Kick-off: 10 litre crop-spraying quadcopter

Spraying contractors who treat terraces and small wet fields can't bring a tractor in, and many still carry knapsacks. Farm-machinery dealers want to sell them a four-rotor spraying drone, and to change an arm or a motor in their own workshops with ordinary hand tools. We plan 200 a year. It is a mid-priced product: cost matters, but a day lost in the season costs the contractor more.

What it must do:
- Carry 10 litres (10 kg), and hover with that load for ten minutes on one charge.
- Reach a full thrust of 1.8 times its take-off weight.
- Weigh at most 22 kg with batteries and an empty tank, so that two people can lift it.
- Span at most 2.3 m over the blades. Fold by hand, without tools and with its propellers on, into a pickup space 1.3 m square and 0.75 m high.
- Spray 1 to 5 L/min in all. Droplet size must be adjustable in flight. Pitched 10° forward, no outlet may stray more than 5% from the mean.
- Survive a landing at 0.5 m/s with a full tank and the motors already off.
- Work in rain, dust and its own mist of water-based pesticide, from 0 to 40 °C.

What it must take:
- Two of the packs that contractors already own: 22.2 V, 22 Ah, 91 × 206 × 61 mm, 2.5 kg each, changed without tools.
- A height radar of 94 × 62 × 20 mm that looks straight down.

We are a small machining shop. Our saw and router can't take carbon fibre, so anything in carbon has to be bought finished. At this volume we can't pay for expensive moulds for large parts.

# The design

**What the rotors must lift**

I start with weight. My budget is 16.5 kg ready to fly with a dry tank, 5 kg of it packs. The pieces, as I size them, come to an estimated 19.9 kg, and leads and hoses add about 0.7 kg. So I work with 20.6 kg dry and 30.6 kg full: 300 N, or 75 N a rotor in hover. Thrust of 1.8 times that is 135 N a rotor. Everything in the thrust path is sized for 140 N a rotor, 560 N in all.

In parallel, at 22.2 V, the packs would have to give about 190 A in hover. In series, at 44.4 V, it is 95 A, so they go in series.

Propellers of 720 mm on a 1,300 mm motor diagonal span 2 × (650 + 360) = 2,020 mm. Ideal hover power is 75^1.5 / √(2 × 1.225 × 0.407) ≈ 650 W a rotor. At an assumed 62% overall that is 1.05 kW each, and 0.8 × 22 Ah / 95 A gives 11.1 minutes.

Propellers of 900 mm would still fit the span and save a fifth of the power, but they need a quarter more torque, and neighbouring tips would pass only 650 × √2 − 900 ≈ 19 mm apart. With 720 mm, hover at about 3,450 rpm takes an estimated 2.6 N m from a direct-drive motor, and 140 N takes about 4.8 N m. I stay with 720 mm and no gearing. A stator stacked 18 mm high would be rated at 2.2 N m and 4.5 N m peak, too little for either, and an overheated motor would drop the aircraft. So the same laminations are stacked 25 mm high, for 0.8 kg more over four motors. That gives 2.2 × 25 / 18 ≈ 3.06 N m continuously, of which I count on 3.0, and 5.1 N m at the 70 A that the phase plugs carry. Wound for 130 rpm/V, the motors need 36 of the packs' 44.4 V to turn at the 4,700 rpm of full thrust, which leaves 8 V for losses. The lower 6802 bearing in each motor takes the thrust.

**Arms that fold flat**

Folded upward at 325 mm, an arm would stand 530 + 325 + 46 = 901 mm high, over the limit. So the arms fold sideways, 120° about a pivot 28 mm beside the tube's axis. Each rotor then lies 374 mm from the centre. With the blades turned 20° from their arms, everything stays within 1.17 m square.

The inner tube is 35 × 1.5 mm aluminium 6061-T6. At the outer root clamp it sees 140 N × 478 mm / 1,268 mm³ = 53 MPa. The key hole there raises this about threefold, to some 160 MPa against a yield of 240. The outer tube needs only a 1 mm wall: 140 × 303 / 883 = 48 MPa, or some 145 MPa at its own key hole. The tip rises 3.7 mm, and with 1.55 kg on it the arm rings at about 25 Hz, under half the rotors' 57 Hz in hover. Wound glass tube of 35 × 1.5 mm would rise 9 mm and ring at 16 Hz, closer to the flight controller's own corrections. Carbon would save about 0.25 kg over four arms, but every spare would have to come cut and drilled from outside.

The hinge halves are milled aluminium. Their flanges meet as the open stop. A sprung straight pin would latch by itself, but 0.1 mm of play in it, 45 mm from the pivot, becomes 0.7 mm at the rotor. I use a hardened cone that a knob screws into a tongue, and that draws the flanges together with an estimated 0.6 kN. Full thrust pries at the joint with 140 × 325 / 20 = 2.3 kN, of which the pin takes about 1.4 kN. That exceeds the draw, and hover with a full tank, at about 0.75 kN, already does too, so the flanges may part slightly in flight and leave the arm to pin and pivot. Before release, the draw must be raised above the pin's load, or the joint's wear and fatigue worked out. The price is six turns by hand, and a knob left slack gives no warning. So each lock needs a catch against turning back, and a switch that bars take-off until the pin is tight, at the cost of a lead per arm. Both have still to be worked out. The catch must hold the knob at whatever angle it comes tight, and let go by hand. The switch must tell a drawn pin from one that is a fraction of a turn slack, and keep out the mist.

At the root, two 3 mm G10 plates sandwich the clamps. An arm's 71 N m over the 48 mm between the plates' mid-planes is 1.5 kN a plate, or 370 N a screw. A single plate would have to take that moment in bending. G10 routes cleanly and weighs about two thirds as much as aluminium.

**Ten litres between the legs**

The tank hangs on the legs, so its weight bypasses the body shells. It is rotation-moulded polyethylene, because a blow mould would not pay at 200 a year. Moulded threads would be poor, so neck and outlet boss are turned and spin-welded in. The packs lie in a well in the tank's top, open to the rear, and come out by their loops once straps and plugs are undone. On the upper plate they would displace the flight controller. An estimated 10.8 litres remain to the brim.

The legs must give on landing. I estimate the gear at 200 N/mm, so 0.5 m/s with 30.6 kg peaks at 300 + √(300² + 200,000 × 30.6 × 0.25) ≈ 1,570 N. A front leg takes about 30% of that, 97 mm from the tank clamp: 155 MPa in an 18 × 1.5 mm glass-fibre tube good for 300. Aluminium legs, 2.8 times as stiff, would see about 235 MPa against a yield of 240.

Canopy, lower shell and belly cover are vacuum-formed ASA: cheap tools, leaning walls and generous radii.

**Droplets and dose**

A pressure nozzle ties droplet size to flow. A spinning disc under each motor sets it by speed instead, up to 9,000 rpm at 3.5 L/min in all and 6,700 at 5. The discs are small enough for an injection mould, in acetal.

One bought diaphragm pump, 5 L/min at 4 bar, feeds all four discs. A 1.2 mm jet at each drops about 0.14 bar at 0.25 L/min. Pitching 10° puts the front jets about 76 mm below the mean and the rear ones as much above it. That is 0.0075 bar of liquid, which shifts the dose by 0.0075 / (2 × 0.14) ≈ 3%. At full flow the jets take 3.5 bar and the anti-drip valves 0.2, which leaves 0.3 bar for hoses.

**Through the fold, and together**

Each arm carries a power pair, a signal lead, the disc motor's lead and a 6 mm hose through a 22 mm passage in the hinge. Three loose turns in the outer tube give about 95 mm of slack, of which the fold takes 59.

Clamps and power board go on the lower plate first, then lower shell, leg sockets, inner tubes and legs. Hinges, outer tubes and motor mounts follow, with leads and hoses drawn through, and then the upper deck and belly close the body. The tank is bolted to its leg clamps before these are tightened, so they find its moulded ears. For service, a motor comes off with hex keys once the mount's cover and speed controller are out.

**Check against the brief**

Two needs are missed: a lock that can't work loose or be left slack unnoticed, and motors that withstand rain and mist. The model below still lacks the lock's catch and switch, and the motors' sealed bearings and coating; it can't be released without them.

- 10 litres: an estimated 10.8 to the brim; shown only once a moulded tank is measured.
- Ten minutes: 11.1 calculated at 30.6 kg; to be tested, along with the motors' temperature.
- Thrust of 1.8 times the weight: not yet shown. 560 / 300 = 1.87 rests on estimates, and 1.1 kg more uses up the margin. To be tested; if it falls short, weight must come off.
- 22 kg dry: about 20.6 kg, some 4 kg over my budget, before the locks' catches and switches, which may add 1.1 kg at most, or thrust falls below 1.8 times the weight; to be weighed with them.
- Span: met, 2.02 m of 2.3.
- Folded size: met, 1.17 m square of 1.3 and 635 mm high of 750, without tools.
- 1 to 5 L/min: the pump is rated for it, with 0.3 bar left for hoses; their losses are to be worked out and tested.
- Droplet adjustment: met by disc speed; the sizes are to be tested.
- Even dose: 3% calculated from the pitch alone. The other 2% allows a jet's bore only 0.012 mm, or a valve 0.006 bar, so both must be matched by flow; to be tested.
- Landing at 0.5 m/s: half the leg's strength by calculation; to be tested. At 1 m/s it nears the limit, at about 275 MPa.
- Rain, dust, mist and heat: missed by the motors, which have only varnish and bearing shields. Sealed bearings and a coating against mist must be worked out before release, and the whole aircraft tested.
- Packs: met, 182 mm wide in a 220 mm well, without tools. Radar: met, 94 × 62 × 20 mm and facing down. Repair: met with hex keys and spanners, though an arm's leads need the upper deck off, and its hose the belly cover.
- Cost: not costed.

Other points stay open. The battery plug is the only isolator. A short in an unfused supply could start a fire, so a slow 300 A fuse on the well's floor links the two packs in series. It carries the 240 A of full thrust and blows only on a short, which would down the aircraft anyway. Shorted packs may push an estimated 3 kA, and the fuse is specified to break 10 kA. A short across a single pack is left to that pack's own protection board. Whether the contractors' packs have one is to be asked; if not, each needs its own fuse. The arm tubes' key holes need a fatigue test. The arms pass through their 25 Hz mode at about 1,500 rpm on every start. Feeds that contain ammonia attack the copper inlet pipes and the brass outlet: these must become stainless steel, unless the buyer can do without such feeds.

design.py (build123d, millimetres) builds the pieces and their assembly, and ends with product, the parts list, where each made piece names the folder of its shop programs. Its other words: bodies: what moves as one, the first standing still; joins: how the copies of a body hold; joints: a tree, each at 0 in the pose drawn; stops: copies that meet at the end of a range; springs: their two ends; cables: drawn only; order: each copy with the way it comes from, and how far; show: about six seconds of the product at work; carries: the load of its use; yearly: how many are made in a year; spec: the ratings, loads, sizes and flows of such a product; drives: what moves each axis; tools: tool points with their payload; balances: it walks, flies, swims or balances. Part 1 of 4:

FILE: design.py
"""Ten litre crop-spraying quadcopter: folding tube arms, four outrunners, four spinning-disc atomizers. The filler neck points to -y, the front."""

import functools
import math

from build123d import *


# Airframe. Heights in the body and along an arm count from the arm's axis.
ARM_HEIGHT, REACH, ARM_ANGLES = 530, 650, (45, 135, 225, 315)
TUBE_D, TUBE_START = 35, 113
INNER_WALL, OUTER_WALL = 1.5, 1  # the outer tube carries the smaller moment
SEAT_PLAY, KEY_D, KEY_INSET = 0.1, 4, 12  # a tube's usual play in its seats; an M4 key screw in a hole of the arm tube clocks and retains each joint
TUBE_SEAT = TUBE_D + SEAT_PLAY
END_ROOM = 0.5  # an arm tube's sawn end stays off the floor of its seat, so that the key screw alone places it
KEY_SINK = 0.3  # a root key lies below its clamp's face, so that the upper plate bears on the clamp alone
PLATE, DECK = 3, 22.5  # the plates' inner faces lie DECK above and below the arms
CLAMP_STATIONS, CLAMP_THICK, CLAMP_HALF, CLAMP_SCREW = (120, 172), 10, 26, 21.5
RIM_POSTS, INNER_POST, CANOPY_POST = ((160, 82), (54, 193)), (91, 60), 60
HOSE_SLOT, LEAD_SLOT, RISER, BATTERY_SLOT = (78, 44, 12), (82, 46, 26), (92, 44, 18), (33, 32, 14)  # distance from the centre, length, width
NOSE_WINDOW, SIDE_WINDOW = (165, 70, 50), (136, 40, 76)

# Body shells
HALF_WIDTH, CORNER, CHEEK, CHEEK_ANGLE, NOSE_SIDE, NOSE = 175, 187, 88, 28, 199, 219
SHELL_WALL, SEAM, CREASE, CROWN, CROWN_RADIUS = 2.1, 0.6, 35, 105, 600
SHELL_DEPTH = DECK + PLATE + SHELL_WALL
NOTCH_D, COLLAR_BORE, FLOOR_OPENING, LEG_OPENING = 39, 34.3, (160, 232), (44, 36)
BELLY_TOP, BELLY_FLOOR, BELLY_DEPTH, BELLY_FLANGE, BELLY_LIP = (170, 242), (136, 200), 32, (196, 252), 2.2
BELLY_PORTS = [(1, -34, 20), (-1, 22, 20), (-1, -12, 16), (-1, 80, 16), (1, 14, 16)]  # side, y, diameter: battery leads, hose, pump, flow meter, radar
BELLY_DRAINS, DRAIN_D, RIM_SEAL = (56, 88), 5, (0.75, 1.2, 4)  # the seal's web, and its lip's thickness and height
STATUS_LAMP = (50, 38)

# Slit sleeves: lug, pinch screw and saw cut, from the sleeve's outside
LUG_HALF, LUG_REACH, LUG_SCREW, LUG_SEAT, LUG_FILLET, SLIT, SAW_D, SAW_DEPTH = 7, 8, 4.2, 4, 3.2, 1, 50, 4.5
SLEEVE_D, LUG_LENGTH, LUG_STATIONS = 39, 19, (5, 14)

# Fold hinge, about the middle of its mating face
HINGE_AT, HINGE_SLEEVE, HINGE_FLANGE, HINGE_HALF, HINGE_SIDE, PASSAGE = 325, 56, 9, 20, 20.5, 22
INNER_SEAT, OUTER_SEAT = 13, 22
PIVOT, KNUCKLE, FORK, FOLD = 28, 7, 13, 120
PIVOT_D, PIVOT_WASHER, PIVOT_SPRING = 6, (12, 6.4, 1.6), (11, 5.3, 1.3)  # ISO 7379 shoulder screw, ISO 7089 washer, DIN 6796 spring washer
BUSH_D, BUSH_FLANGE, PASSAGE_ROUND, PASSAGE_PILOT, PASSAGE_ARC = 8, 1, 4, 2, 140  # the passage's mouths are rounded where a fold bends the leads
TONGUE, TONGUE_HALF, TONGUE_LENGTH, POCKET = (11.3, 20), 7, 17.5, (-3, 21.5)
CREST, CREST_ANGLES = 48.6, (21, 14.5, 8)  # the tongue's crest, as radius and angles about the pivot: it passes 0.8 under the drawn pin
LOCK_X, LOCK_FACE, LOCK_HALF, LOCK_TRAVEL, LOCK_THREAD, LOCK_PITCH = 9, 28, 14, 6, 12, 1
LOCK_TAPER, LOCK_DRAW = 10, 0.1  # the pin's cone; its seat is so much wider and nearer the flange, and so draws the joint shut
EAR_Y, EAR_HOLE, EAR_THICK = 17, 23.5, 2

# Motor mount, about the rotor's axis
MOUNT_R, MOUNT_HALF, MOUNT_BACK, MOUNT_TOP, MOUNT_BOTTOM, MOUNT_WALL, MOUNT_ROOF, COVER = 46, 34, 48, 18, -10, 3, 4, 3
MOUNT_SLEEVE, MOUNT_SEAT, MOUNT_PASSAGE, PASSAGE_Z, HOSE_EXIT, HOSE_EXIT_Z = 102, 60, 20, 1, 8, -5
COVER_SCREW, HOSE_SLOT_X, PHASE_SLOT, PHASE_SIZE, MOUNT_SLIT = (19, 30), (-58, -42), (-29, 22.5), (18, 7), 38
SIDE_VENT, COVER_VENT, VENT_D = (25, 8), (40, -8), 2
ESC_X, ESC, ESC_EARS, ESC_EAR = -4, (68, 36, 16), [(24, 22), (-30, -22)], (7, 2)
PHASE_D, PHASE_SOCKET, PHASE_LEADS = 3.5, (4, 16), [(-25, 3.4), (-29, -1.8), (-33, -7)]  # each lead's x in the slot and z at its plug
LENS_SIZE, LENS_Z, LENS_WALL, LENS_POST, LAMP_X, LAMP_BOARD = (54, 14), 3, 2.5, 19, 36, (44, 12, 1.6)
LENS_DRAFT, GATE_FLAT = 0.8, 0.6  # a flat at one end of the lens keeps the gate's vestige off the window, and the glue fills it
MOTOR_CIRCLE, PROP_CIRCLE = 36, 20  # 4 x M4 base and 4 x M3 propeller seat of an 83 mm class motor

# Motor, from the underside of its base
MOTOR_D, RING_BORE, RING = 92, 88, (7, 44)
STATOR_D, STATOR_BORE, STACK, SLOTS, MAGNETS = 83, 56, (13, 38), 36, 42
BEARING_Z, BEARING = (5, 35), (15, 24, 5)  # 6802
WAVE_SPRING, AIR_SLOT = (23.6, 19.6, 1), (22, 10, 4)  # the spring as fitted; start, width and depth of the slots that air and drain the base
PROP_SEAT, PROP_HUB, PROP_PLATE, PROP_ANGLES = 55, 10, 3, (10, 93, 89, 88)
BASE_WINDOW, BELL_WINDOW, BELL_SPOKES = (15, 25, 9), (20, 41, 5), 8  # inner radius, outer radius, spoke
BLADE = [  # radius, chord, pitch angle, thickness, sweep and height of a blade's sections
    (14, 34, 0, 9, 0, 5), (39, 32, 5, 8.4, 0, 5.5), (64, 48, 18, 7.4, -2, 7.5), (89, 61, 21, 6.4, -4, 7), (114, 64, 18, 6, -5, 5.5), (139, 64, 15, 5.6, -4, 4.5),
    (164, 61, 13, 5.2, -3, 3.5), (189, 58, 11, 4.8, -1, 3), (214, 54, 10, 4.4, 0, 2.5), (239, 50, 9, 4, 2, 2), (264, 46, 8, 3.6, 3, 1),
    (288, 42, 7, 3.2, 4, 0.5), (312, 37, 6.5, 2.7, 5, -0.5), (336, 31, 6, 2.2, 6, -1), (360, 22, 6, 1.5, 6, -2)]

# Atomizer, about the rotor's axis
STEM_SCREW, NECK_TOP_Z, CAP_Z, CAP_CIRCLE = 13.4, -72, (-103, -95), 35
DISC_MOTOR, INLET_Z, PIPE_D, PIPE_WALL, PIPE_LEAN, PIPE_BEND, PIPE_LEGS, PIPE_START = (-131.2, -100.2), -139.5, 5, 1, 15, 8, (8, 20), 8
DISC_D, DISC_TEETH, DISC_RIBS, DISC_HUB, SHAFT_FLAT = 68, 60, 20, (-161, -153), 1.5
DISC_WALL, DISC_FILLET = 1.5, 0.8  # the dish's heel is rounded with one wall more than its inside corners
JET_BORE, JET_HEAD, MOTOR_RING, DISC_LEAD = 1.2, 1, (18, 1.5), 3

# Landing gear
SKID_X, SKID_Z, SKID_LENGTH, FOAM_D, FOAM_BORE, FOAM_LENGTH = 280, 18, 484, 36, 17.5, 160
LEG_Y, LEAN, LEG_D, LEG_WALL, FITTING_D = 65, 17.5, 18, 1.5, 23
LEG_SEAT = LEG_D + SEAT_PLAY
LEG_TOP = ARM_HEIGHT - DECK - PLATE
LEG_SPAN = (LEG_TOP - SKID_Z) / math.cos(math.radians(LEAN))
LEG_TOP_X = SKID_X - LEG_SPAN * math.sin(math.radians(LEAN))
SOCKET_FLANGE, SOCKET_LENGTH, SOCKET_PINCH = 9, 34, 27
SOCKET_SEAT, SOCKET_SLIT = LEG_D + 0.05, SOCKET_LENGTH + SAW_D / 2  # a close seat for the h9 leg, slit on through the flange: its screw, at 1.3 N m, holds the tank in flight
SOCKET_SCREWS = [(x, y) for x in (-9, 11) for y in (-12, 12)]
TEE_HALF, TEE_FLOOR, TEE_LUG, TEE_TOP, TEE_SCREW, TEE_SLIT = 17, 11, 21, 33, (13.5, 16), 8
TEE_SEAT = LEG_D + 0.25  # a tee closes further at the leg than at the skid, and with this wider seat grips both alike
CLAMP_Z, CLAMP_LENGTH, CLAMP_PINCH, BRACKET_HALF, BRACKET_HEIGHT = 326, 26, (-6.5, 6.5), 8, 23
CLAMP_X = SKID_X - (CLAMP_Z - SKID_Z) * math.tan(math.radians(LEAN))

# Tank, with heights from the floor
TANK_TOP, TANK_WALL, TANK_ROUND = 403, 3, 8
TANK_FACETS = [  # three points on each facet of the right half
    [(149, -100, 403), (149, 100, 403), (181, 0, 294)],
    [(183, -134, 294), (160, -158, 294), (134, -140, 403)],
    [(156, -157, 294), (72, -207, 294), (70, -188, 403)],
    [(72, -207, 294), (20, -222, 294), (20, -205, 403)],
    [(0, -209, 294), (100, -180, 268), (0, -180, 268)],
    [(185, -139, 294), (113, -180, 266), (60, -125, 227)],
    [(182, -139, 292), (182, 110, 288), (100, 60, 232)],
    [(0, -135, 216), (0, 33, 201), (60, 33, 212)],
    [(150, 110, 262), (60, 100, 226), (60, 0, 212)],
    [(0, 100, 212), (100, 100, 212), (0, 195, 290)],
    [(181, 112, 294), (95, 195, 294), (85, 178, 403)],
    [(0, 195, 294), (90, 195, 294), (0, 182, 403)]]
CHIN, CHIN_ROUND, WEB = 4, 5, ((38, 10), (56, 62))  # the facet that runs on under the neck; the web: half width at a distance behind the neck's axis
NECK_Y, NECK_D, NECK_SHOULDER, NECK_THREAD, NECK_PITCH, NECK_TOP, MOUTH_D, NECK_HOLE = -250, 96, 414, 86, 3, 426, 72, 78
CAP_TOP, CAP_FLUTES, GASKET = 431, 16, 2
EAR, EAR_RECESS, BOLT_X = (290, 310), (143, 21), 161
WELL_Y, WELL_HALF, WELL_FRONT, WELL_FLOOR, REAR_STEP = 20, 110, -122, 310, (122, 366)  # the battery well is open to the rear, and leaves 10.8 litres to the brim
LEVELS, TICK_FACET, TICK_X, TICK = (300, 311, 332, 355, 380), 2, -112, (14, 0.6)  # the heights of 6, 7, 8, 9 and 10 litres; a tick's length and depth
BOLSTER, BOLSTER_TOP = (-162, 140, 32), 410
OUTLET_Y, OUTLET_Z, OUTLET_D, OUTLET_HOLE, OUTLET_THREAD, OUTLET_PITCH, BOSS_FLANGE = 33, 183, 42, 24, 14, 1.5, 4
SUMP_Z = OUTLET_Z + BOSS_FLANGE
RADAR_Y, RADAR_PAD, RADAR_SIZE, RADAR_SPACER, RADAR_POSTS, RADAR_SCREW = -88, 226, (94, 62, 20), 8, (38, 37), (24, 20)
PUMP_Y, PUMP_PAD, PUMP_POSTS = 146, 285, (25, 28)
TRAY_POSTS, TRAY_SPACER, TRAY, MAT, PACK, STRAP_Y, STRAP = (70, 88), 2, 4, (85, 200, 1.5), (91, 206, 61), (-20, 85), (25, 1.5)
SLOT_WIDTH, TRAY_TRAVEL, RADAR_TRAVEL, PUMP_TRAVEL, HOLDER_TRAVEL = 4.5, 3, 2, 2, 2  # M4 slots take up the scatter of the inserts in the moulded tank
TRAY_RECESS, TRAY_RECESS_DEPTH = 8.4, 2.4  # the tray's screw heads lie below its face, clear of the packs
PAD = Plane((0, -176, 269), x_dir=(1, 0, 0), z_dir=(0, -math.cos(math.radians(35)), -math.sin(math.radians(35))))
PAD_POSTS, INSERT_D, INSERT_LENGTH, INSERT_ROOM = (41.5, 19.5), 5.9, 8, 2  # each pocket is 0.4 under its insert's knurl, and has room below it for the melt
LINE_Z, METER_Y, TEE_Y, ELBOW_Y = 158, 104, 165, 219
LEAD_D, PLUG, PLUG_PITCH, PLUG_X = 8.5, (50, 14, 14), 16, 0  # 6 AWG leads, and their plugs on the bolster
MAIN_FUSE = (120, 28, 28)  # it links the packs in series, on the well's floor in front of them
HOLDER_X, HOLDER, HOLDER_EARS = 17, (16, 2.5), (18, 34)  # length and wall; its screws lie so far along the bolster

# Boards and avionics
VOLTS, POWER_BOARD, POWER_POST, POWER_SPACER, ARM_PLUG, BATTERY_PADS, LEAD_HOLE = 44.4, (84, 2.8), 51, 5, (29, 61), (33, 18), 5.6
ARM_SOCKET, AUX_SOCKET, AUX_ANGLES = (30, 7.2), (30, 5), (135, 45)  # XT60PW and XT30U: distance from the centre, pitch; outlets for avionics and spray gear
SPRAY_Y, SPRAY_BOARD, SPRAY_POSTS, SPRAY_SPACER = 150, (90, 56, 1.6), (41, 24), 5
SPRAY_INPUT, SPRAY_PUMP, SPRAY_CONTROL, DISC_SOCKETS, DISC_ROW, LAMP_LEAD = (-33, 10), (20, 21), (36, 5), (9, -9, -27, 27), -20, 14  # sockets on the boards
DAMPERS, DAMPER_HEIGHT, CONTROLLER_PLATE, CONTROLLER, TAPE = (28, 42), 8, (70, 98, 2), (48, 72, 16), 1
DAMPER_D, DAMPER_WALL, DAMPER_HOLE, DAMPER_BORE, DAMPER_LIP = 14, 0.8, 5, 3, (7.5, 1.2)
DISTRIBUTOR_SCREW, DISTRIBUTOR_Z = 12, -34
DISC_DRIVER, DRIVER_AT = (32, 42, 10), (70, 142)
COMPASS_Y, STAND_HEIGHT, STAND_SCREW = -150, 32, 11

GRIP = 0.08  # rubber and collets are drawn this much into what they hug
LOW = (Align.CENTER, Align.CENTER, Align.MIN)
HIGH = (Align.CENTER, Align.CENTER, Align.MAX)
UP, DOWN = (0, 0, 1), (0, 0, -1)


def polar(radius, angle):
    return radius * math.cos(math.radians(angle)), radius * math.sin(math.radians(angle))


def quad(x, y, about=0):
    """Four points, mirrored about x = 0 and y = about."""
    return [(sx * x, about + sy * y) for sx in (1, -1) for sy in (1, -1)]


def bolt_circle(diameter, count, start=0):
    return [polar(diameter / 2, start + 360 * k / count) for k in range(count)]


def on_arms(along, across=0):
    """The same point of each of the four arms, in plan."""
    return [polar(math.hypot(along, across), a + math.degrees(math.atan2(across, along))) for a in ARM_ANGLES]


CLAMP_HOLES = [p for r in CLAMP_STATIONS for s in (1, -1) for p in on_arms(r, s * CLAMP_SCREW)]
RIM_HOLES, INNER_HOLES = [p for post in RIM_POSTS for p in quad(*post)], quad(*INNER_POST)
LEG_HOLES = [p for x, y in SOCKET_SCREWS for p in quad(LEG_TOP_X + x, LEG_Y + y)]
POWER_HOLES, DISTRIBUTOR_HOLES, SPRAY_HOLES = bolt_circle(2 * POWER_POST, 4), bolt_circle(2 * DISTRIBUTOR_SCREW, 2), quad(*SPRAY_POSTS, SPRAY_Y)
LOWER_HOLES = CLAMP_HOLES + RIM_HOLES + INNER_HOLES + LEG_HOLES + POWER_HOLES + DISTRIBUTOR_HOLES
STAND_HOLES = [(x, COMPASS_Y + y) for x, y in bolt_circle(2 * STAND_SCREW, 2)]
UPPER_HOLES = CLAMP_HOLES + RIM_HOLES + INNER_HOLES + SPRAY_HOLES + STAND_HOLES
HOLDER_HOLES = [(HOLDER_X + x, BOLSTER[0]) for x in HOLDER_EARS]
RADAR_SCREWS = quad(*RADAR_SCREW)
RADAR_HOLES, PUMP_HOLES, TRAY_HOLES = quad(*RADAR_POSTS, RADAR_Y), quad(*PUMP_POSTS, PUMP_Y), quad(*TRAY_POSTS, WELL_Y)


# Features that many pieces share

def rod(d, start, end, mode=Mode.ADD):
    """A round feature from one point to another."""
    way = Vector(end) - Vector(start)
    with Locations(Plane(start, z_dir=way)):
        Cylinder(d / 2, way.length, align=LOW, mode=mode)


def hole(d, start, end):
    rod(d, start, end, Mode.SUBTRACT)


def holes(d, points, z0, z1):
    with Locations(*[(x, y, z0) for x, y in points]):
        Cylinder(d / 2, z1 - z0, align=LOW, mode=Mode.SUBTRACT)


def countersinks(d, points, z, up=True):
    """Seats for ISO 10642 heads, 2.24 d across, in a face that looks up or down."""
    with Locations(*[Location((x, y, z), (0 if up else 180, 0, 0)) for x, y in points]):
        Cone(0.1, 1.12 * d + 0.05, 1.12 * d - 0.05, align=HIGH, mode=Mode.SUBTRACT)


def block(xs, ys, zs, mode=Mode.ADD):
    with Locations((sum(xs) / 2, sum(ys) / 2, sum(zs) / 2)):
        Box(abs(xs[1] - xs[0]), abs(ys[1] - ys[0]), abs(zs[1] - zs[0]), mode=mode)


def shape(points, radius=0):
    """A polygon, with its corners rounded if a radius is given."""
    area = sum(a[0] * b[1] - a[1] * b[0] for a, b in zip(points, [*points[1:], points[0]]))
    with BuildSketch() as sketch:
        Polygon(*(points if area > 0 else points[::-1]), align=None)
        if radius:
            fillet(sketch.vertices(), radius)
    return sketch.sketch


def rounded(width, length, radius, at=(0, 0)):
    with BuildSketch() as sketch:
        with Locations(at):
            RectangleRounded(width, length, radius)
    return sketch.sketch


def radial_slots(posts, travel, width=SLOT_WIDTH):
    """Four slots that point at their pattern's middle: they keep a piece centred on the tank's inserts, however far these have shrunk together."""
    with BuildSketch() as slots:
        for x, y in quad(*posts):
            with Locations((x, y)):
                SlotCenterToCenter(travel, width, rotation=math.degrees(math.atan2(y, x)))
    return slots.sketch


def half_section(outside, inside=None):
    """The section of a round piece from its (radius, z) outlines, both listed upward."""
    inside = inside or [(0, outside[0][1]), (0, outside[-1][1])]
    return Plane.XZ * shape(list(dict.fromkeys([*outside, *inside[::-1]])))


def turned(outside, inside=None):
    with BuildPart() as piece:
        revolve(half_section(outside, inside), Axis.Z)
    return piece.part


def tube(outer, bore, length, z=0):
    with BuildPart() as piece:
        with BuildSketch(Plane.XY.offset(z)):
            Circle(outer / 2)
            Circle(bore / 2, mode=Mode.SUBTRACT)
        extrude(amount=length)
    return piece.part


def lugged(diameter, lugs=((0, LUG_HALF, LUG_REACH),), blend=LUG_FILLET):
    """A sleeve's section with lugs (direction, half width, reach) that blend into it."""
    r = diameter / 2
    with BuildSketch() as sketch:
        Circle(r)
        for angle, half, reach in lugs:
            with Locations(Rot(0, 0, angle)):
                Rectangle(r + reach, 2 * half, align=(Align.MIN, Align.CENTER))
        roots = [v for v in sketch.vertices() if abs(math.hypot(v.X, v.Y) - r) < 1e-4 and min(abs(v.X), abs(v.Y)) > 1]
        fillet(roots, blend)
        fillet([v for v in sketch.vertices() if math.hypot(v.X, v.Y) > r + lugs[0][2]], 1)
    return sketch.sketch


def pinch(frame, diameter, stations, slit_to):
    """M3 pinch screws and the saw cut of a sleeve. The frame stands on its mouth, z along the tube and x through the lug; the heads lie toward +y."""
    at = lambda y, z: frame.from_local_coords((diameter / 2 + LUG_SCREW, y, z))
    for z in stations:
        hole(6, at(LUG_SEAT, z), at(diameter / 2, z))
        hole(3.4, at(0, z), at(LUG_HALF, z))
        hole(3, at(0, z), at(-LUG_HALF - 2, z))
    with BuildSketch(Plane(frame.origin, frame.x_dir, -frame.y_dir)) as cut:
        with Locations((diameter / 2 - SAW_DEPTH + SAW_D / 2, slit_to - SAW_D)):
            SlotCenterToCenter(SAW_D, SAW_D, rotation=90)
    extrude(cut.sketch, SLIT / 2, both=True, mode=Mode.SUBTRACT)


def key_frame(frame, seat):
    """Where a sleeve's key screw bears, on its top."""
    return Plane(frame.from_local_coords((0, 0, seat - KEY_INSET)) + Vector(0, 0, SLEEVE_D / 2))


def sleeve(frame, length, seat):
    """A slit sleeve for an arm tube, with the lug at its mouth and a thread for the key screw."""
    rod(SLEEVE_D, frame.origin, frame.from_local_coords((0, 0, length)))
    extrude(frame * lugged(SLEEVE_D), LUG_LENGTH)
    socket(frame, TUBE_SEAT, seat)
    hole(KEY_D, key_frame(frame, seat).offset(1).origin, key_frame(frame, seat).offset(-5).origin)


def socket(frame, diameter, depth):
    """A bore for a tube, with a lead-in."""
    r = diameter / 2
    revolve(frame * half_section([(r + 0.4, 0), (r, 0.4), (r, depth)]), Axis(frame.origin, frame.z_dir), mode=Mode.SUBTRACT)


def spanner_flats(across, zs):
    for s in (1, -1):
        block((-across, across), (s * across / 2, s * across), zs, Mode.SUBTRACT)


def spoke_windows(inner, outer, spoke, count, start, radius):
    with BuildSketch() as sketch:
        Circle(outer)
        Circle(inner, mode=Mode.SUBTRACT)
        with PolarLocations(0, count, start):
            Rectangle(2 * outer, spoke, align=(Align.MIN, Align.CENTER), mode=Mode.SUBTRACT)
        fillet([v for v in sketch.vertices() if len([e for e in sketch.edges().filter_by(GeomType.LINE) if e.distance_to(v) < 1e-6])], radius)
    return sketch.sketch


# Body

def body_plan(inset, nose=0, wall=0):
    """The body in plan, drawn in by inset, and by nose more at both ends; with wall, the inside of a shell."""
    x, corner, cheek = HALF_WIDTH - inset, (CORNER - inset) * math.sqrt(2), CHEEK - 0.6 * inset
    front = NOSE_SIDE - 0.9 * inset - nose
    side = [(cheek - (front + cheek - corner) * math.tan(math.radians(CHEEK_ANGLE)), front), (cheek, corner - cheek), (x, corner - x)]
    side += [(a, -b) for a, b in side[::-1]]
    with BuildSketch() as plan:
        with BuildLine():
            for s in (1, -1):
                Polyline([(s * a, b) for a, b in side])
                ThreePointArc((side[0][0], s * side[0][1]), (0, s * (NOSE - inset - nose)), (-side[0][0], s * side[0][1]))
        make_face()
        fillet(plan.vertices(), 9)
        if wall:
            offset(amount=-wall)
    return plan.sketch


def plate_windows(upper):
    with BuildSketch() as windows:
        with PolarLocations((LEAD_SLOT if upper else HOSE_SLOT)[0], 4, ARM_ANGLES[0]):
            SlotOverall(*(LEAD_SLOT if upper else HOSE_SLOT)[1:])
        with Locations((0, RISER[0])):
            SlotOverall(*RISER[1:])
        if not upper:
            with Locations((0, -BATTERY_SLOT[0])):
                SlotOverall(*BATTERY_SLOT[1:])
            with Locations((0, NOSE_WINDOW[0]), (0, -NOSE_WINDOW[0])):
                RectangleRounded(*NOSE_WINDOW[1:], 10)
            with Locations((SIDE_WINDOW[0], 0), (-SIDE_WINDOW[0], 0)):
                RectangleRounded(*SIDE_WINDOW[1:], 10)
    return windows.sketch


def make_lower_plate():
    with BuildPart() as piece:
        extrude(body_plan(6), PLATE, (0, 0, 1))
        extrude(plate_windows(False), PLATE, mode=Mode.SUBTRACT)
        holes(3.4, LOWER_HOLES, 0, PLATE)
        countersinks(3, CLAMP_HOLES, 0, up=False)
    return piece.part


def make_upper_plate():
    with BuildPart() as piece:
        extrude(body_plan(6), PLATE, (0, 0, 1))
        extrude(plate_windows(True), PLATE, mode=Mode.SUBTRACT)
        holes(3.4, UPPER_HOLES, 0, PLATE)
        holes(DAMPER_HOLE, quad(*DAMPERS), 0, PLATE)
    return piece.part


def make_root_clamp():
    """A slit ring between the plates, lying flat; the plate screw on its +x side pinches the tube."""
    with BuildPart() as piece:
        with BuildSketch():
            RectangleRounded(2 * CLAMP_HALF, 2 * DECK, 1.5)
            with Locations((-CLAMP_HALF - 20, 0)):
                Circle(24, mode=Mode.SUBTRACT)
        extrude(amount=CLAMP_THICK / 2, both=True)
        socket(Plane((0, 0, CLAMP_THICK / 2), z_dir=(0, 0, -1)), TUBE_SEAT, CLAMP_THICK)
        hole(KEY_D, (0, 0, 0), (0, DECK, 0))
        hole(3.4, (CLAMP_SCREW, 0, 0), (CLAMP_SCREW, DECK, 0))
        hole(3, (CLAMP_SCREW, 0, 0), (CLAMP_SCREW, -DECK, 0))
        for s in (1, -1):
            hole(3, (-CLAMP_SCREW, s * DECK, 0), (-CLAMP_SCREW, s * (DECK - 8.5), 0))
            hole(2.5, (-CLAMP_SCREW, s * DECK, 0), (-CLAMP_SCREW, s * (DECK - 10.5), 0))
        block((TUBE_D / 2 - 1, CLAMP_HALF), (-1, 1), (-CLAMP_THICK, CLAMP_THICK), Mode.SUBTRACT)
    return piece.part


def arm_notches():
    for x, y in on_arms(CORNER + 5):
        hole(NOTCH_D, (0.9 * x, 0.9 * y, 0), (x, y, 0))


@functools.cache
def canopy_skin(inset):
    """Upright walls to the crease, leaning walls above it, a crown, and four dimples for the screws."""
    with BuildPart() as skin:
        loft([Plane.XY.offset(z) * body_plan(lean, nose, inset) for z, lean, nose in ((SEAM, 0, 0), (CREASE, 2, 1), (CROWN + 1, 17, 5))], ruled=True)
        with Locations((0, 0, CROWN - CROWN_RADIUS)):
            Sphere(CROWN_RADIUS - inset, rotation=(90, 0, 0), mode=Mode.INTERSECT)
        fillet(skin.faces().filter_by(GeomType.SPHERE)[0].edges(), 3 - inset)
        with Locations(*[(x, y, DECK + PLATE + CANOPY_POST + SHELL_WALL - inset) for x, y in INNER_HOLES]):
            Cone(6 + 0.4 * inset, 20 + 0.4 * inset, 14, align=LOW, mode=Mode.SUBTRACT)
    return skin.part


def make_canopy():
    with BuildPart() as piece:
        add(canopy_skin(0))
        add(canopy_skin(SHELL_WALL), mode=Mode.SUBTRACT)
        arm_notches()
        holes(3.4, INNER_HOLES, 0, CROWN)
    return piece.part


@functools.cache
def shell_skin(inset):
    with BuildPart() as skin:
        loft([Plane.XY.offset(inset - SHELL_DEPTH) * body_plan(1.5, 0, inset), body_plan(0, 0, inset)], ruled=True)
        fillet(skin.edges().group_by(Axis.Z)[0], 3.5 - inset)
    return skin.part


def shell_openings():
    with BuildSketch() as openings:
        RectangleRounded(*FLOOR_OPENING, 10)
        with Locations(*quad(LEG_TOP_X + 1.5, LEG_Y)):
            RectangleRounded(*LEG_OPENING, 3.2)
    return openings.sketch


def make_lower_shell():
    with BuildPart() as piece:
        add(shell_skin(0))
        add(shell_skin(SHELL_WALL), mode=Mode.SUBTRACT)
        extrude(shell_openings(), -SHELL_DEPTH, mode=Mode.SUBTRACT)
        holes(3.4, RIM_HOLES + INNER_HOLES, -SHELL_DEPTH, 0)
        arm_notches()
    return piece.part


@functools.cache
def belly_skin(inset):
    """The faceted pan, hanging from z = 0."""
    with BuildPart() as skin:
        level = lambda size, z, draw_in: Plane.XY.offset(z) * rounded(size[0] - 2 * draw_in, size[1] - 2 * draw_in, 7 - inset)
        loft([level(BELLY_FLOOR, inset - BELLY_DEPTH, 0.55 * inset), level(BELLY_TOP, 0, 1.15 * inset)], ruled=True)
        fillet(skin.edges().group_by(Axis.Z)[0], 4 - inset)
    return skin.part


def belly_port(side, y):
    """A plane on the outside of the belly's left or right wall, half way down."""
    lean = (BELLY_TOP[0] - BELLY_FLOOR[0]) / 2
    return Plane((side * (BELLY_TOP[0] - lean) / 2, y, -BELLY_DEPTH / 2), x_dir=(0, 1, 0), z_dir=(side * BELLY_DEPTH, 0, -lean))


def make_belly_cover():
    with BuildPart() as piece:
        add(belly_skin(0))
        extrude(rounded(*BELLY_FLANGE, 8), -BELLY_LIP)
        add(belly_skin(SHELL_WALL), mode=Mode.SUBTRACT)
        holes(3.4, INNER_HOLES, -BELLY_LIP, 0)
        holes(5.1, [STATUS_LAMP], -BELLY_DEPTH, 0)
        holes(DRAIN_D, quad(*BELLY_DRAINS), -BELLY_DEPTH, 0)
        for side, y, d in BELLY_PORTS:
            port = belly_port(side, y)
            hole(d, port.offset(1).origin, port.offset(-4).origin)
    return piece.part


COLLAR_OUTSIDE = [(21.5, -5.5), (21.5, -3.4), (NOTCH_D / 2, -3.4), (NOTCH_D / 2, 0.1), (26.5, 0.1), (26.5, 2), (25, 3.5), (20, 3.5), (19, 4.5)]


def make_arm_collar():
    return turned(COLLAR_OUTSIDE, [(COLLAR_BORE / 2, z) for z in (-5.5, 4.5)])


def rim_seal(angle):
    """One length of T-section between two collars: its web is squeezed in the seam, and its lip lies inside both shells."""
    web, thick, high = RIM_SEAL
    with BuildPart() as piece:
        for z0, z1, outer in ((-high, 0, SHELL_WALL), (0, web, 0.2), (web, high, SHELL_WALL)):
            with BuildSketch(Plane.XY.offset(z0)):
                add(body_plan(0, 0, outer))
                add(body_plan(0, 0, SHELL_WALL + thick), mode=Mode.SUBTRACT)
                add(shape([(0, 0), polar(400, angle - 45), polar(400, angle + 45)]), mode=Mode.INTERSECT)
            extrude(amount=z1 - z0)
        arm_notches()
    return piece.part


def make_side_seal():
    return rim_seal(0)


def make_end_seal():
    return rim_seal(90)


# Arms

INNER_TUBE = HINGE_AT - INNER_SEAT - TUBE_START - END_ROOM
OUTER_TUBE = REACH - MOUNT_SEAT - HINGE_AT - OUTER_SEAT - 2 * END_ROOM

KEY_EDGE = KEY_INSET - END_ROOM
INNER_KEYS, OUTER_KEYS = (CLAMP_STATIONS[1] - TUBE_START, INNER_TUBE - KEY_EDGE), (KEY_EDGE, OUTER_TUBE - KEY_EDGE)
KEY_HOLE = KEY_D + 0.05


def arm_tube(length, wall, keys):
    """Both key holes are drilled in one jig, in line: they set the fold's and the rotor's axis upright."""
    with BuildPart() as piece:
        add(tube(TUBE_D, TUBE_D - 2 * wall, length))
        for z in keys:
            hole(KEY_HOLE, (0, 0, z), (TUBE_D, 0, z))
    return piece.part


def make_inner_tube():
    return arm_tube(INNER_TUBE, INNER_WALL, INNER_KEYS)


def make_outer_tube():
    return arm_tube(OUTER_TUBE, OUTER_WALL, OUTER_KEYS)


INNER_MOUTH = Plane((-HINGE_SLEEVE, 0, 0), x_dir=(0, -1, 0), z_dir=(1, 0, 0))
OUTER_MOUTH = Plane((HINGE_SLEEVE, 0, 0), x_dir=(0, -1, 0), z_dir=(-1, 0, 0))
MOUNT_MOUTH = Plane((-MOUNT_SLEEVE, 0, 0), x_dir=(0, 0, -1), z_dir=(1, 0, 0))


def knuckle(side):
    """The plan of the fork (side -1) or the barrel (side 1), whose nose ends the fold."""
    with BuildSketch() as plan:
        with Locations((0, -PIVOT)):
            Circle(KNUCKLE)
            if side > 0:
                heel, face = Vector(polar(PIVOT - HINGE_SIDE, 90 + FOLD)), Vector(polar(7, 180 + FOLD))
                add(shape([(0, 0), tuple(Vector(polar(KNUCKLE, 75 + FOLD)))[:2], tuple(heel)[:2], tuple(heel + face)[:2], (0, -9.5), (HINGE_FLANGE, -1), (HINGE_FLANGE, 0)]))
            else:
                add(shape([(0, 0), (-HINGE_FLANGE, 0), (-HINGE_FLANGE, -1), polar(KNUCKLE, 225)]))
        with Locations((0, -PIVOT + KNUCKLE - 1)):
            Rectangle(30, 10, align=(Align.CENTER, Align.MIN), mode=Mode.SUBTRACT)
        add(shape([(0, -PIVOT), (side * HINGE_FLANGE, -PIVOT), (side * HINGE_FLANGE, -HINGE_SIDE), (0, -HINGE_SIDE)]))
    return plan.sketch


def hinge_flange(side):
    block((0, side * HINGE_FLANGE), (-HINGE_SIDE, HINGE_SIDE), (-HINGE_HALF, HINGE_HALF))


def round_passage(side):
    """Rounds the passage's mouth on the pivot's side, and runs out as the cutter does."""
    r, pilot = PASSAGE_ROUND, PASSAGE_PILOT
    face = Plane((0, 0, 0), x_dir=(0, -1, 0), z_dir=(-side, 0, 0))
    with BuildSketch(Plane.XZ, mode=Mode.PRIVATE) as cutter:
        Rectangle(pilot + r, r, align=(Align.MIN, Align.MAX))
        with Locations((pilot + r, -r)):
            Circle(r, mode=Mode.SUBTRACT)
    ends = [Rot(0, 0, s * PASSAGE_ARC / 2) * Pos(PASSAGE / 2 - pilot - 0.01, 0) for s in (-1, 1)]
    add(face * revolve(ends[0] * cutter.sketch, Axis.Z, PASSAGE_ARC, mode=Mode.PRIVATE), mode=Mode.SUBTRACT)
    for end, turn in zip(ends, (180, 0)):
        add(face * end * Rot(0, 0, turn) * revolve(cutter.sketch, Axis.Z, 180, mode=Mode.PRIVATE), mode=Mode.SUBTRACT)


def lock_cone(y):
    """The radius of the lock pin's nose, at y of the hinge."""
    return PIN_NOSE + (y - LOCK_FACE - PIN_TIP) * math.tan(math.radians(LOCK_TAPER))


def make_inner_hinge():
    with BuildPart() as piece:
        hinge_flange(-1)
        sleeve(INNER_MOUTH, HINGE_SLEEVE - HINGE_FLANGE, HINGE_SLEEVE - INNER_SEAT)
        for s in (1, -1):
            extrude(Plane.XY.offset(s * FORK) * knuckle(-1), s * (HINGE_HALF - FORK), (0, 0, 1))
        with BuildSketch(Plane.YZ.offset(-HINGE_FLANGE)) as ears:  # one carries a ring for a lanyard
            with Locations((EAR_Y, 0)):
                SlotCenterToCenter(2 * EAR_HOLE, 2 * (HINGE_SIDE - EAR_Y), rotation=90)
            Rectangle(2 * HINGE_SIDE, 2 * HINGE_HALF)
            fillet([v for v in ears.vertices() if 0 < v.X < EAR_Y and abs(v.Y) < EAR_HOLE - 1], LUG_FILLET)
            Circle(TUBE_D / 2, mode=Mode.SUBTRACT)
        extrude(amount=EAR_THICK)
        crest = [(x, y - PIVOT) for x, y in (polar(CREST, 90 - angle) for angle in CREST_ANGLES)]
        extrude(shape([(0, TONGUE[0]), (TONGUE_LENGTH, TONGUE[0]), (TONGUE_LENGTH, crest[0][1]), *crest[1:], (0, TONGUE[1])]), TONGUE_HALF, both=True)
        hole(PASSAGE, (-INNER_SEAT, 0, 0), (0, 0, 0))
        round_passage(-1)
        with Locations(Plane((LOCK_X - LOCK_DRAW, TONGUE[0], 0), z_dir=(0, 1, 0))):
            Cone(lock_cone(TONGUE[0]) + LOCK_DRAW, lock_cone(TONGUE[1] + 1) + LOCK_DRAW, TONGUE[1] + 1 - TONGUE[0], align=LOW, mode=Mode.SUBTRACT)
        holes(PIVOT_D, [(0, -PIVOT)], -HINGE_HALF, HINGE_HALF)
        for s in (1, -1):
            hole(2, (-HINGE_FLANGE, EAR_Y, s * EAR_HOLE), (EAR_THICK - HINGE_FLANGE, EAR_Y, s * EAR_HOLE))
        pinch(INNER_MOUTH, SLEEVE_D, LUG_STATIONS, HINGE_SLEEVE - INNER_SEAT)
    return piece.part


def make_outer_hinge():
    with BuildPart() as piece:
        hinge_flange(1)
        extrude(Plane.YZ * lugged(SLEEVE_D, [(0, LOCK_HALF, LOCK_FACE - SLEEVE_D / 2)], 5.5), OUTER_SEAT)
        sleeve(OUTER_MOUTH, HINGE_SLEEVE - OUTER_SEAT, HINGE_SLEEVE - OUTER_SEAT)
        extrude(knuckle(1), FORK - BUSH_FLANGE, both=True)
        hole(PASSAGE, (0, 0, 0), (OUTER_SEAT, 0, 0))
        round_passage(1)
        extrude(Plane.YZ * rounded(POCKET[1] - POCKET[0], 2 * TONGUE_HALF + 7, 3.2, (sum(POCKET) / 2, 0)), TONGUE_LENGTH + 1, mode=Mode.SUBTRACT)
        hole(LOCK_THREAD, (LOCK_X, POCKET[1] - 3, 0), (LOCK_X, LOCK_FACE, 0))
        holes(BUSH_D, [(0, -PIVOT)], -FORK, FORK)
        pinch(OUTER_MOUTH, SLEEVE_D, LUG_STATIONS, HINGE_SLEEVE - OUTER_SEAT)
    return piece.part


BUSH_OUTSIDE = [(BUSH_D / 2 - 0.2, -9), (BUSH_D / 2 + 0.02, -8.4), (BUSH_D / 2 + 0.02, 0), (6, 0), (6, BUSH_FLANGE - 0.03)]
BUSH_INSIDE = [(PIVOT_D / 2 + 0.01, z) for z in (-9, BUSH_FLANGE - 0.03)]


def make_pivot_bush():
    return turned(BUSH_OUTSIDE, BUSH_INSIDE)


def make_pivot_bolt():
    """Its ground shoulder runs through both bushes and both cheeks; the thread carries only the nut."""
    end = -2 * HINGE_HALF
    with BuildPart() as piece:
        revolve(half_section([(2, end - 9.5), (2.5, end - 9), (2.5, end), (PIVOT_D / 2 - 0.015, end), (PIVOT_D / 2 - 0.015, 0), (5, 0), (5, 4), (4.5, 4.5)]), Axis.Z)
        with BuildSketch(Plane.XY.offset(4.5)):
            RegularPolygon(1.5, 6, major_radius=False)
        extrude(amount=-2.5, mode=Mode.SUBTRACT)
    return piece.part


# The lock's pieces are drawn along z, from the face of the latch block
# The knob screws along the barrel and drives the pin's cone into the tongue: 0.8 N m by hand draws the joint shut with 0.6 kN, and the cone locks itself.
# The knob has 1 mm more to go, for wear; the spring only takes up the play of its thread, and can't reseat a knob that is left slack.
PIN_TIP, PIN_NOSE, PIN_D, SPRING_SEATS, BARREL_END, PIN_END = TONGUE[1] - 5 - LOCK_FACE, 3, 8, (-1.5, 10), 11.5, 14
PIN_R = PIN_D / 2 - 0.015
PIN_OUTSIDE = [(PIN_NOSE, PIN_TIP), (PIN_R, PIN_TIP + (PIN_R - PIN_NOSE) / math.tan(math.radians(LOCK_TAPER))), (PIN_R, SPRING_SEATS[0]), (3, SPRING_SEATS[0]),
               (3, SPRING_SEATS[1] - LOCK_TRAVEL), (2.485, SPRING_SEATS[1] - LOCK_TRAVEL), (2.485, PIN_END), (1.5, PIN_END), (1.5, PIN_END + 1), (2, PIN_END + 1), (2, 17.6), (1.6, 18)]
BARREL_FLANGE, BARREL_FLATS, BARREL_RELIEF = (15, 2), 13, (10.7, 1.5)
BARREL_OUTSIDE = [(5.4, -6), (LOCK_THREAD / 2, -5.4), (LOCK_THREAD / 2, -BARREL_RELIEF[1]), (BARREL_RELIEF[0] / 2, -BARREL_RELIEF[1]), (BARREL_RELIEF[0] / 2, 0), (BARREL_FLANGE[0] / 2, 0),
                  (BARREL_FLANGE[0] / 2, BARREL_FLANGE[1]), (BARREL_RELIEF[0] / 2, BARREL_FLANGE[1]), (BARREL_RELIEF[0] / 2, BARREL_FLANGE[1] + BARREL_RELIEF[1]),
                  (LOCK_THREAD / 2, BARREL_FLANGE[1] + BARREL_RELIEF[1]), (LOCK_THREAD / 2, BARREL_END - 0.6), (5.4, BARREL_END)]
BARREL_INSIDE = [(PIN_D / 2, -6), (PIN_D / 2, SPRING_SEATS[1]), (2.5, SPRING_SEATS[1]), (2.5, BARREL_END)]
KNOB_OUTSIDE = [(8.4, 3), (9, 3.6), (9, 17.2), (8.2, 18)]
KNOB_RELIEF = (12.3, 4)  # diameter and width of the DIN 76 groove that the knob's thread runs out into
KNOB_THREAD_END = PIN_END - KNOB_RELIEF[1]
KNOB_INSIDE = [(LOCK_THREAD / 2, 3), (LOCK_THREAD / 2, KNOB_THREAD_END), (KNOB_RELIEF[0] / 2, KNOB_THREAD_END), (KNOB_RELIEF[0] / 2, PIN_END), (2, PIN_END), (2, 18)]
SPRING_WIRE, SPRING_D, SPRING_COILS, SPRING_FREE = 0.7, 7.6, 4, 14.5  # 5 N shut, 14 N drawn


def make_lock_pin():
    return turned(PIN_OUTSIDE)


def make_lock_barrel():
    with BuildPart() as piece:
        revolve(half_section(BARREL_OUTSIDE, BARREL_INSIDE), Axis.Z)
        spanner_flats(BARREL_FLATS, (0, BARREL_FLANGE[1]))
    return piece.part


def make_lock_knob():
    return turned(KNOB_OUTSIDE, KNOB_INSIDE)


def make_lock_spring():
    return tube(SPRING_D, SPRING_D - 2 * SPRING_WIRE, SPRING_SEATS[1] - SPRING_SEATS[0])


def mount_plan(inset=0):
    with BuildSketch() as plan:
        Circle(MOUNT_R - inset)
        Rectangle(MOUNT_R * 2, 2 * (MOUNT_HALF - inset), mode=Mode.INTERSECT)
        back, half = MOUNT_BACK - 1.3 * inset, MOUNT_HALF - inset
        add(shape([(0, half), (11 - back, half), (-back, half - 12), (-back, 12 - half), (11 - back, -half), (0, -half)]))
    return plan.sketch


def mount_room():
    """The controller's room, with a boss for each cover screw."""
    with BuildSketch() as room:
        add(mount_plan(MOUNT_WALL))
        with Locations(*quad(*COVER_SCREW)):
            Circle(3.5, mode=Mode.SUBTRACT)
        offset(amount=-4.2, kind=Kind.ARC)
        offset(amount=4.2, kind=Kind.ARC)
    return room.sketch


def lens_window(play=0):
    with BuildSketch(Plane.YZ.offset(30)) as window:
        with Locations((0, LENS_Z)):
            SlotOverall(LENS_SIZE[0] - play, LENS_SIZE[1] - play)
    return window.sketch

def make_motor_mount():
    ceiling = MOUNT_TOP - MOUNT_ROOF
    with BuildPart() as piece:
        extrude(Plane.XY.offset(MOUNT_BOTTOM) * mount_plan(), MOUNT_TOP - MOUNT_BOTTOM)
        sleeve(MOUNT_MOUTH, MOUNT_SLEEVE - MOUNT_BACK, MOUNT_SLEEVE - MOUNT_SEAT)
        extrude(Plane.XY.offset(MOUNT_BOTTOM) * mount_room(), ceiling - MOUNT_BOTTOM, mode=Mode.SUBTRACT)
        hole(MOUNT_PASSAGE, (-MOUNT_SEAT, 0, PASSAGE_Z), (-40, 0, PASSAGE_Z))
        with BuildSketch(Plane.XY.offset(HOSE_EXIT_Z)):  # the hose leaves here
            SlotCenterPoint((sum(HOSE_SLOT_X) / 2, 0), (HOSE_SLOT_X[0], 0), HOSE_EXIT)
        extrude(amount=-SLEEVE_D / 2, mode=Mode.SUBTRACT)
        with BuildSketch(Plane.XY.offset(ceiling)):  # phase leads
            with Locations(PHASE_SLOT):
                SlotOverall(*PHASE_SIZE)
        extrude(amount=MOUNT_ROOF, mode=Mode.SUBTRACT)
        holes(3, ESC_EARS, ceiling, MOUNT_TOP)
        hole(VENT_D, (SIDE_VENT[0], -MOUNT_HALF, SIDE_VENT[1]), (SIDE_VENT[0], MOUNT_HALF, SIDE_VENT[1]))
        extrude(lens_window(), MOUNT_R, mode=Mode.SUBTRACT)
        holes(4.5, bolt_circle(MOTOR_CIRCLE, 4, 45), ceiling, MOUNT_TOP)
        countersinks(4, bolt_circle(MOTOR_CIRCLE, 4, 45), ceiling, up=False)
        holes(3, quad(*COVER_SCREW), MOUNT_BOTTOM, MOUNT_BOTTOM + 8)
        holes(2.5, quad(*COVER_SCREW), MOUNT_BOTTOM, MOUNT_BOTTOM + 10)
        pinch(MOUNT_MOUTH, SLEEVE_D, LUG_STATIONS, MOUNT_SLIT)
    return piece.part


def make_mount_cover():
    with BuildPart() as piece:
        with BuildSketch():
            add(mount_plan())
            with Locations((-MOUNT_BACK, 0)):
                Rectangle(0.6, 2 * MOUNT_HALF, mode=Mode.SUBTRACT)
            with Locations((26, 0), (-27, 0)):  # cooling windows
                RectangleRounded(13, 36, 2, mode=Mode.SUBTRACT)
            Circle(7, mode=Mode.SUBTRACT)
        extrude(amount=COVER)
        holes(3.4, quad(*COVER_SCREW), 0, COVER)
        holes(VENT_D, [COVER_VENT], 0, COVER)
        holes(4.2, bolt_circle(2 * STEM_SCREW, 2, 90), 0, COVER)
    return piece.part


def make_speed_controller():
    """Potted, with two ears that draw it onto its thermal pad, and three sockets for the motor."""
    ceiling = MOUNT_TOP - MOUNT_ROOF
    with BuildPart() as piece:
        extrude(Plane.XY.offset(ceiling - TAPE) * rounded(*ESC[:2], 2, (ESC_X, 0)), -ESC[2])
        block(PHASE_SOCKET, (ESC[1] / 2, PHASE_SLOT[1] + 3.5), (PHASE_LEADS[-1][1] - 2.6, PHASE_LEADS[0][1] + 2.6))
        with BuildSketch(Plane.XY.offset(ceiling)):
            for x, y in ESC_EARS:
                SlotCenterPoint((x, 0.9 * y), (x, y), ESC_EAR[0])
        extrude(amount=-ESC_EAR[1])
        holes(3.4, ESC_EARS, ceiling - ESC_EAR[1], ceiling)
        for _, z in PHASE_LEADS:
            hole(4, (PHASE_SOCKET[0], PHASE_SLOT[1], z), (PHASE_SOCKET[0] + 8, PHASE_SLOT[1], z))
    return piece.part


def make_phase_plug():
    return turned([(2, -8), (2, 0), (2.4, 0), (2.4, 14)])


def make_phase_grommet():
    with BuildPart() as piece:
        with BuildSketch(), Locations(PHASE_SLOT):
            SlotOverall(PHASE_SIZE[0] + GRIP, PHASE_SIZE[1] + GRIP)
        extrude(amount=MOUNT_ROOF)
        holes(PHASE_D, [(x, PHASE_SLOT[1]) for x, _ in PHASE_LEADS], 0, MOUNT_ROOF)
    return piece.part


def make_lens():
    with BuildPart() as piece:
        with BuildSketch(Plane.XY.offset(LENS_Z)):
            Circle(MOUNT_R)
            Circle(MOUNT_R - LENS_WALL, mode=Mode.SUBTRACT)
            with PolarLocations(MOUNT_R + 3.7, 9, -24, 54):  # flutes
                Circle(4, mode=Mode.SUBTRACT)
        extrude(amount=LENS_SIZE[1], both=True)
        extrude(lens_window(0.05), MOUNT_R - 29, taper=LENS_DRAFT, mode=Mode.INTERSECT)
        split(bisect_by=Plane((LAMP_X, LENS_SIZE[0] / 2 - GATE_FLAT, LENS_Z), z_dir=(*polar(1, 90 - LENS_DRAFT), 0)), keep=Keep.BOTTOM)
        with BuildSketch(Plane.YZ.offset(LAMP_X)):  # ribs for the lamp board
            with Locations((LENS_POST, LENS_Z), (-LENS_POST, LENS_Z)):
                SlotOverall(9, 2.2, rotation=90)
        extrude(amount=4, taper=-1)
    return piece.part


def board(width, length, thickness, radius, screws=()):
    with BuildPart() as piece:
        extrude(rounded(width, length, radius), thickness)
        if screws:
            holes(3.2, screws, 0, thickness)
    return piece.part


def make_lamp_board():
    return board(*LAMP_BOARD, 5)


# Motors

BASE_OUTSIDE = [(30.5, 0), (31, 0.5), (31, STACK[0]), (STATOR_BORE / 2 - 0.03, STACK[0]), (STATOR_BORE / 2 - 0.03, STACK[1] - 0.5), (STATOR_BORE / 2 - 0.5, STACK[1]),
                (15, STACK[1]), (15, BEARING_Z[1] + BEARING[2])]
SEAT_R, FLOAT_R = BEARING[1] / 2 - 0.005, BEARING[1] / 2 + 0.005  # the lower bearing is pressed in and takes the thrust; the upper one floats on the wave spring
SPRING_FLOOR = BEARING_Z[1] - WAVE_SPRING[2]
BASE_INSIDE = [(12.5, 0), (12.5, BEARING_Z[0] - 0.5), (SEAT_R, BEARING_Z[0]), (SEAT_R, BEARING_Z[0] + BEARING[2]), (10.5, BEARING_Z[0] + BEARING[2]), (10.5, SPRING_FLOOR),
               (FLOAT_R, SPRING_FLOOR), (FLOAT_R, BEARING_Z[1] + BEARING[2] - 0.4), (BEARING[1] / 2 + 0.4, BEARING_Z[1] + BEARING[2])]
SHAFT_END = BEARING_Z[0] + 0.8  # short of the ring's face, so that the end washer clamps the rings at any tolerance
BELL_RIM, BELL_FLOOR, PILOT_D = 39.5, 50, 10
SHOULDER_D, SHAFT_FLANGE = 17.6, 28
SHAFT_NECK, SHAFT_NECK_Z = 16, (41.5, 44)  # under the flange, it clears the tap and the tips of the propeller screws
SHAFT_OUTSIDE = [(7.1, SHAFT_END), (BEARING[0] / 2, SHAFT_END + 0.4), (BEARING[0] / 2, BEARING_Z[1] + BEARING[2]), (SHOULDER_D / 2, BEARING_Z[1] + BEARING[2]),
                 (SHOULDER_D / 2, SHAFT_NECK_Z[0]), *[(SHAFT_NECK / 2, z) for z in SHAFT_NECK_Z], (SHAFT_FLANGE / 2, SHAFT_NECK_Z[1]),
                 (SHAFT_FLANGE / 2, BELL_FLOOR), (PILOT_D / 2 - 0.02, BELL_FLOOR), (PILOT_D / 2 - 0.02, 61.5), (PILOT_D / 2 - 0.5, 62)]
SHAFT_INSIDE = [(2.5, SHAFT_END), (2.5, 17), (2.1, 17), (2.1, 62)]
BELL_OUTSIDE = [(RING_BORE / 2 - 0.4, BELL_RIM), (RING_BORE / 2 - 0.03, BELL_RIM + 0.5), (RING_BORE / 2 - 0.03, RING[1]), (MOTOR_D / 2, RING[1]), (MOTOR_D / 2, 48), (40, 53.5), (18.5, 53.5), (17, PROP_SEAT)]
BELL_INSIDE = [(42, BELL_RIM), (42, 46.5), (38, BELL_FLOOR), (PILOT_D / 2 + 0.4, BELL_FLOOR), (PILOT_D / 2, BELL_FLOOR + 0.4), (PILOT_D / 2, PROP_SEAT)]
RING_OUTSIDE = [(MOTOR_D / 2 - 0.8, RING[0]), (MOTOR_D / 2, RING[0] + 0.8), (MOTOR_D / 2, RING[1])]
RING_INSIDE = [(RING_BORE / 2, RING[0]), (RING_BORE / 2, RING[1] - 0.4), (RING_BORE / 2 + 0.4, RING[1])]
SPACER_SIZE = (17.5, BEARING[0] + 0.1, BEARING_Z[1] - BEARING_Z[0] - BEARING[2])
END_WASHER = (17.5, 5.3, 3.5)  # it carries the whole thrust
PLATE_OUTSIDE, PLATE_INSIDE = [(18, 0), (18, 1.5), (15, PROP_PLATE)], [(3, 0), (3, PROP_PLATE)]
PROP_SCREWS, BELL_SCREWS = bolt_circle(PROP_CIRCLE, 4, 45), bolt_circle(PROP_CIRCLE, 4)  # the bell's own screws lie flush under the propeller


def base_windows():
    return spoke_windows(*BASE_WINDOW, 4, 45, 4.2)


def bell_windows():
    return spoke_windows(*BELL_WINDOW, BELL_SPOKES, 0, 3.2)


def make_motor_base():
    with BuildPart() as piece:
        revolve(half_section(BASE_OUTSIDE, BASE_INSIDE), Axis.Z)
        extrude(base_windows(), STACK[1], mode=Mode.SUBTRACT)
        with BuildSketch(), PolarLocations(2 * AIR_SLOT[0], 4):
            SlotCenterToCenter(2 * AIR_SLOT[0], AIR_SLOT[1])
        extrude(amount=AIR_SLOT[2], mode=Mode.SUBTRACT)
        holes(4, bolt_circle(MOTOR_CIRCLE, 4, 45), 0, 8)
        holes(3.3, bolt_circle(MOTOR_CIRCLE, 4, 45), 0, 11)
    return piece.part


def make_motor_shaft():
    with BuildPart() as piece:
        revolve(half_section(SHAFT_OUTSIDE, SHAFT_INSIDE), Axis.Z)
        holes(3, PROP_SCREWS + BELL_SCREWS, SHAFT_NECK_Z[1], BELL_FLOOR)
    return piece.part


def make_motor_bell():
    with BuildPart() as piece:
        revolve(half_section(BELL_OUTSIDE, BELL_INSIDE), Axis.Z)
        extrude(bell_windows(), PROP_SEAT, mode=Mode.SUBTRACT)
        holes(3.2, PROP_SCREWS + BELL_SCREWS, BELL_FLOOR, PROP_SEAT)
        countersinks(3, BELL_SCREWS, PROP_SEAT)
    return piece.part


def make_flux_ring():
    return turned(RING_OUTSIDE, RING_INSIDE)


def make_bearing_spacer():
    return tube(*SPACER_SIZE)


def make_end_washer():
    with BuildPart() as piece:
        add(tube(*END_WASHER))
        countersinks(5, [(0, 0)], 0, up=False)
    return piece.part


def make_propeller_plate():
    with BuildPart() as piece:
        revolve(half_section(PLATE_OUTSIDE, PLATE_INSIDE), Axis.Z)
        holes(3.2, PROP_SCREWS, 0, PROP_PLATE)
    return piece.part


def stator_teeth():
    with BuildSketch() as teeth:
        with PolarLocations(35.5, SLOTS):
            Rectangle(10, 2.6)
    return teeth.sketch


def make_stator_core():
    with BuildPart() as piece:
        with BuildSketch(Plane.XY.offset(STACK[0])):
            Circle(STATOR_D / 2)
            Circle(40.2, mode=Mode.SUBTRACT)
            with PolarLocations(STATOR_D / 2, SLOTS, 180 / SLOTS):
                Rectangle(4, 1.8, mode=Mode.SUBTRACT)
            add(stator_teeth())
            Circle(31.5)
            Circle(STATOR_BORE / 2, mode=Mode.SUBTRACT)
        extrude(amount=STACK[1] - STACK[0])
    return piece.part


def make_stator_winding():
    with BuildPart() as piece:
        with BuildSketch(Plane.XY.offset(STACK[0] - 3.5)):
            Circle(39.8)
            with PolarLocations(37, SLOTS, 180 / SLOTS):
                Rectangle(8, 0.6, mode=Mode.SUBTRACT)
            Circle(31.8, mode=Mode.SUBTRACT)
        extrude(amount=STACK[1] - STACK[0] + 7)
        extrude(Plane.XY.offset(STACK[0]) * stator_teeth(), STACK[1] - STACK[0], mode=Mode.SUBTRACT)
    return piece.part


def make_magnet_ring():
    with BuildPart() as piece:
        with BuildSketch(Plane.XY.offset(STACK[0] - 1)):
            Circle(RING_BORE / 2 - 0.03)
            Circle(STATOR_D / 2 + 0.5, mode=Mode.SUBTRACT)
            with PolarLocations(STATOR_D / 2 + 1, MAGNETS):
                Rectangle(2, 1.3, mode=Mode.SUBTRACT)
        extrude(amount=STACK[1] - STACK[0] + 2)
    return piece.part


def aerofoil(radius, chord, pitch, thickness, sweep, height):
    """One section of a blade that lies along +x, its leading edge toward +y."""
    camber, points = 0.0015 * chord * min(pitch + 10, 25) * (pitch > 5), []
    for k in range(16):
        u, v = polar(1, 22.5 * k)
        along, up = chord / 2 * u, camber * (1 - u * u) + thickness / 2 * v * (1 + 0.4 * u * (pitch > 5))
        c, s = polar(1, pitch)
        points.append(Vector(radius, sweep + along * c - up * s, height + along * s + up * c))
    return Face(Wire([Edge.make_spline(points, periodic=True, parameters=list(range(17)))]))


def make_left_propeller():
    with BuildPart() as piece:
        extrude(shape([(0, 23), (36, 15), (36, -15), (0, -23), (-36, -15), (-36, 15)], 8), PROP_HUB)
        for turn in (0, 180):
            loft([Rot(0, 0, turn) * aerofoil(*row) for row in BLADE])
        holes(PILOT_D, [(0, 0)], 0, PROP_HUB)
        holes(3.2, PROP_SCREWS, 0, PROP_HUB)
    return piece.part


def make_right_propeller():
    return mirror(make_left_propeller(), Plane.XZ)


# Atomizers

STEM_TOP, FOOT_Z, SPIGOT_D, SPIGOT_Z, WIRE_WAY = MOUNT_BOTTOM - COVER, -28, 12, -91, 8
STEM_OUTSIDE = [(SPIGOT_D / 2 - 0.5, SPIGOT_Z), (SPIGOT_D / 2 - 0.02, SPIGOT_Z + 0.5), (SPIGOT_D / 2 - 0.02, NECK_TOP_Z), (10, NECK_TOP_Z), (10.5, NECK_TOP_Z + 0.5), (10.5, FOOT_Z),
                (16.2, FOOT_Z), (18, STEM_TOP - 3), (18, STEM_TOP)]
STEM_INSIDE = [(WIRE_WAY / 2, SPIGOT_Z), (WIRE_WAY / 2, STEM_TOP - 3), (7, STEM_TOP)]
HOUSING_TOP, HOUSING_END, CHAMBER_Z = CAP_Z[0] + 4, -146, -136
HOUSING_OUTSIDE = [(20, HOUSING_END), (20, HOUSING_END + 3), (15, HOUSING_END + 3), (15, CAP_Z[0]), (20.5, CAP_Z[0]), (20.5, HOUSING_TOP - 0.4), (20.1, HOUSING_TOP)]
HOUSING_INSIDE = [(10, HOUSING_END), (10, CHAMBER_Z), (2.5, CHAMBER_Z), (2.5, DISC_MOTOR[0] - 3), (4.5, DISC_MOTOR[0] - 3), (4.5, DISC_MOTOR[0]), (12.25, DISC_MOTOR[0]),
                  (12.25, HOUSING_TOP - 0.4), (12.65, HOUSING_TOP)]
DISC_OUTSIDE = [(4.5, DISC_HUB[0]), (12, -157.5), (28.5, -156), (30.5, -150.5), (DISC_D / 2, -150.5), (DISC_D / 2, -149.3), (29.6, -149.3), (27.4, -154.6), (11.6, -156), (5.5, -158.5),
                (3.8, -158.5), (3.6, DISC_HUB[1])]
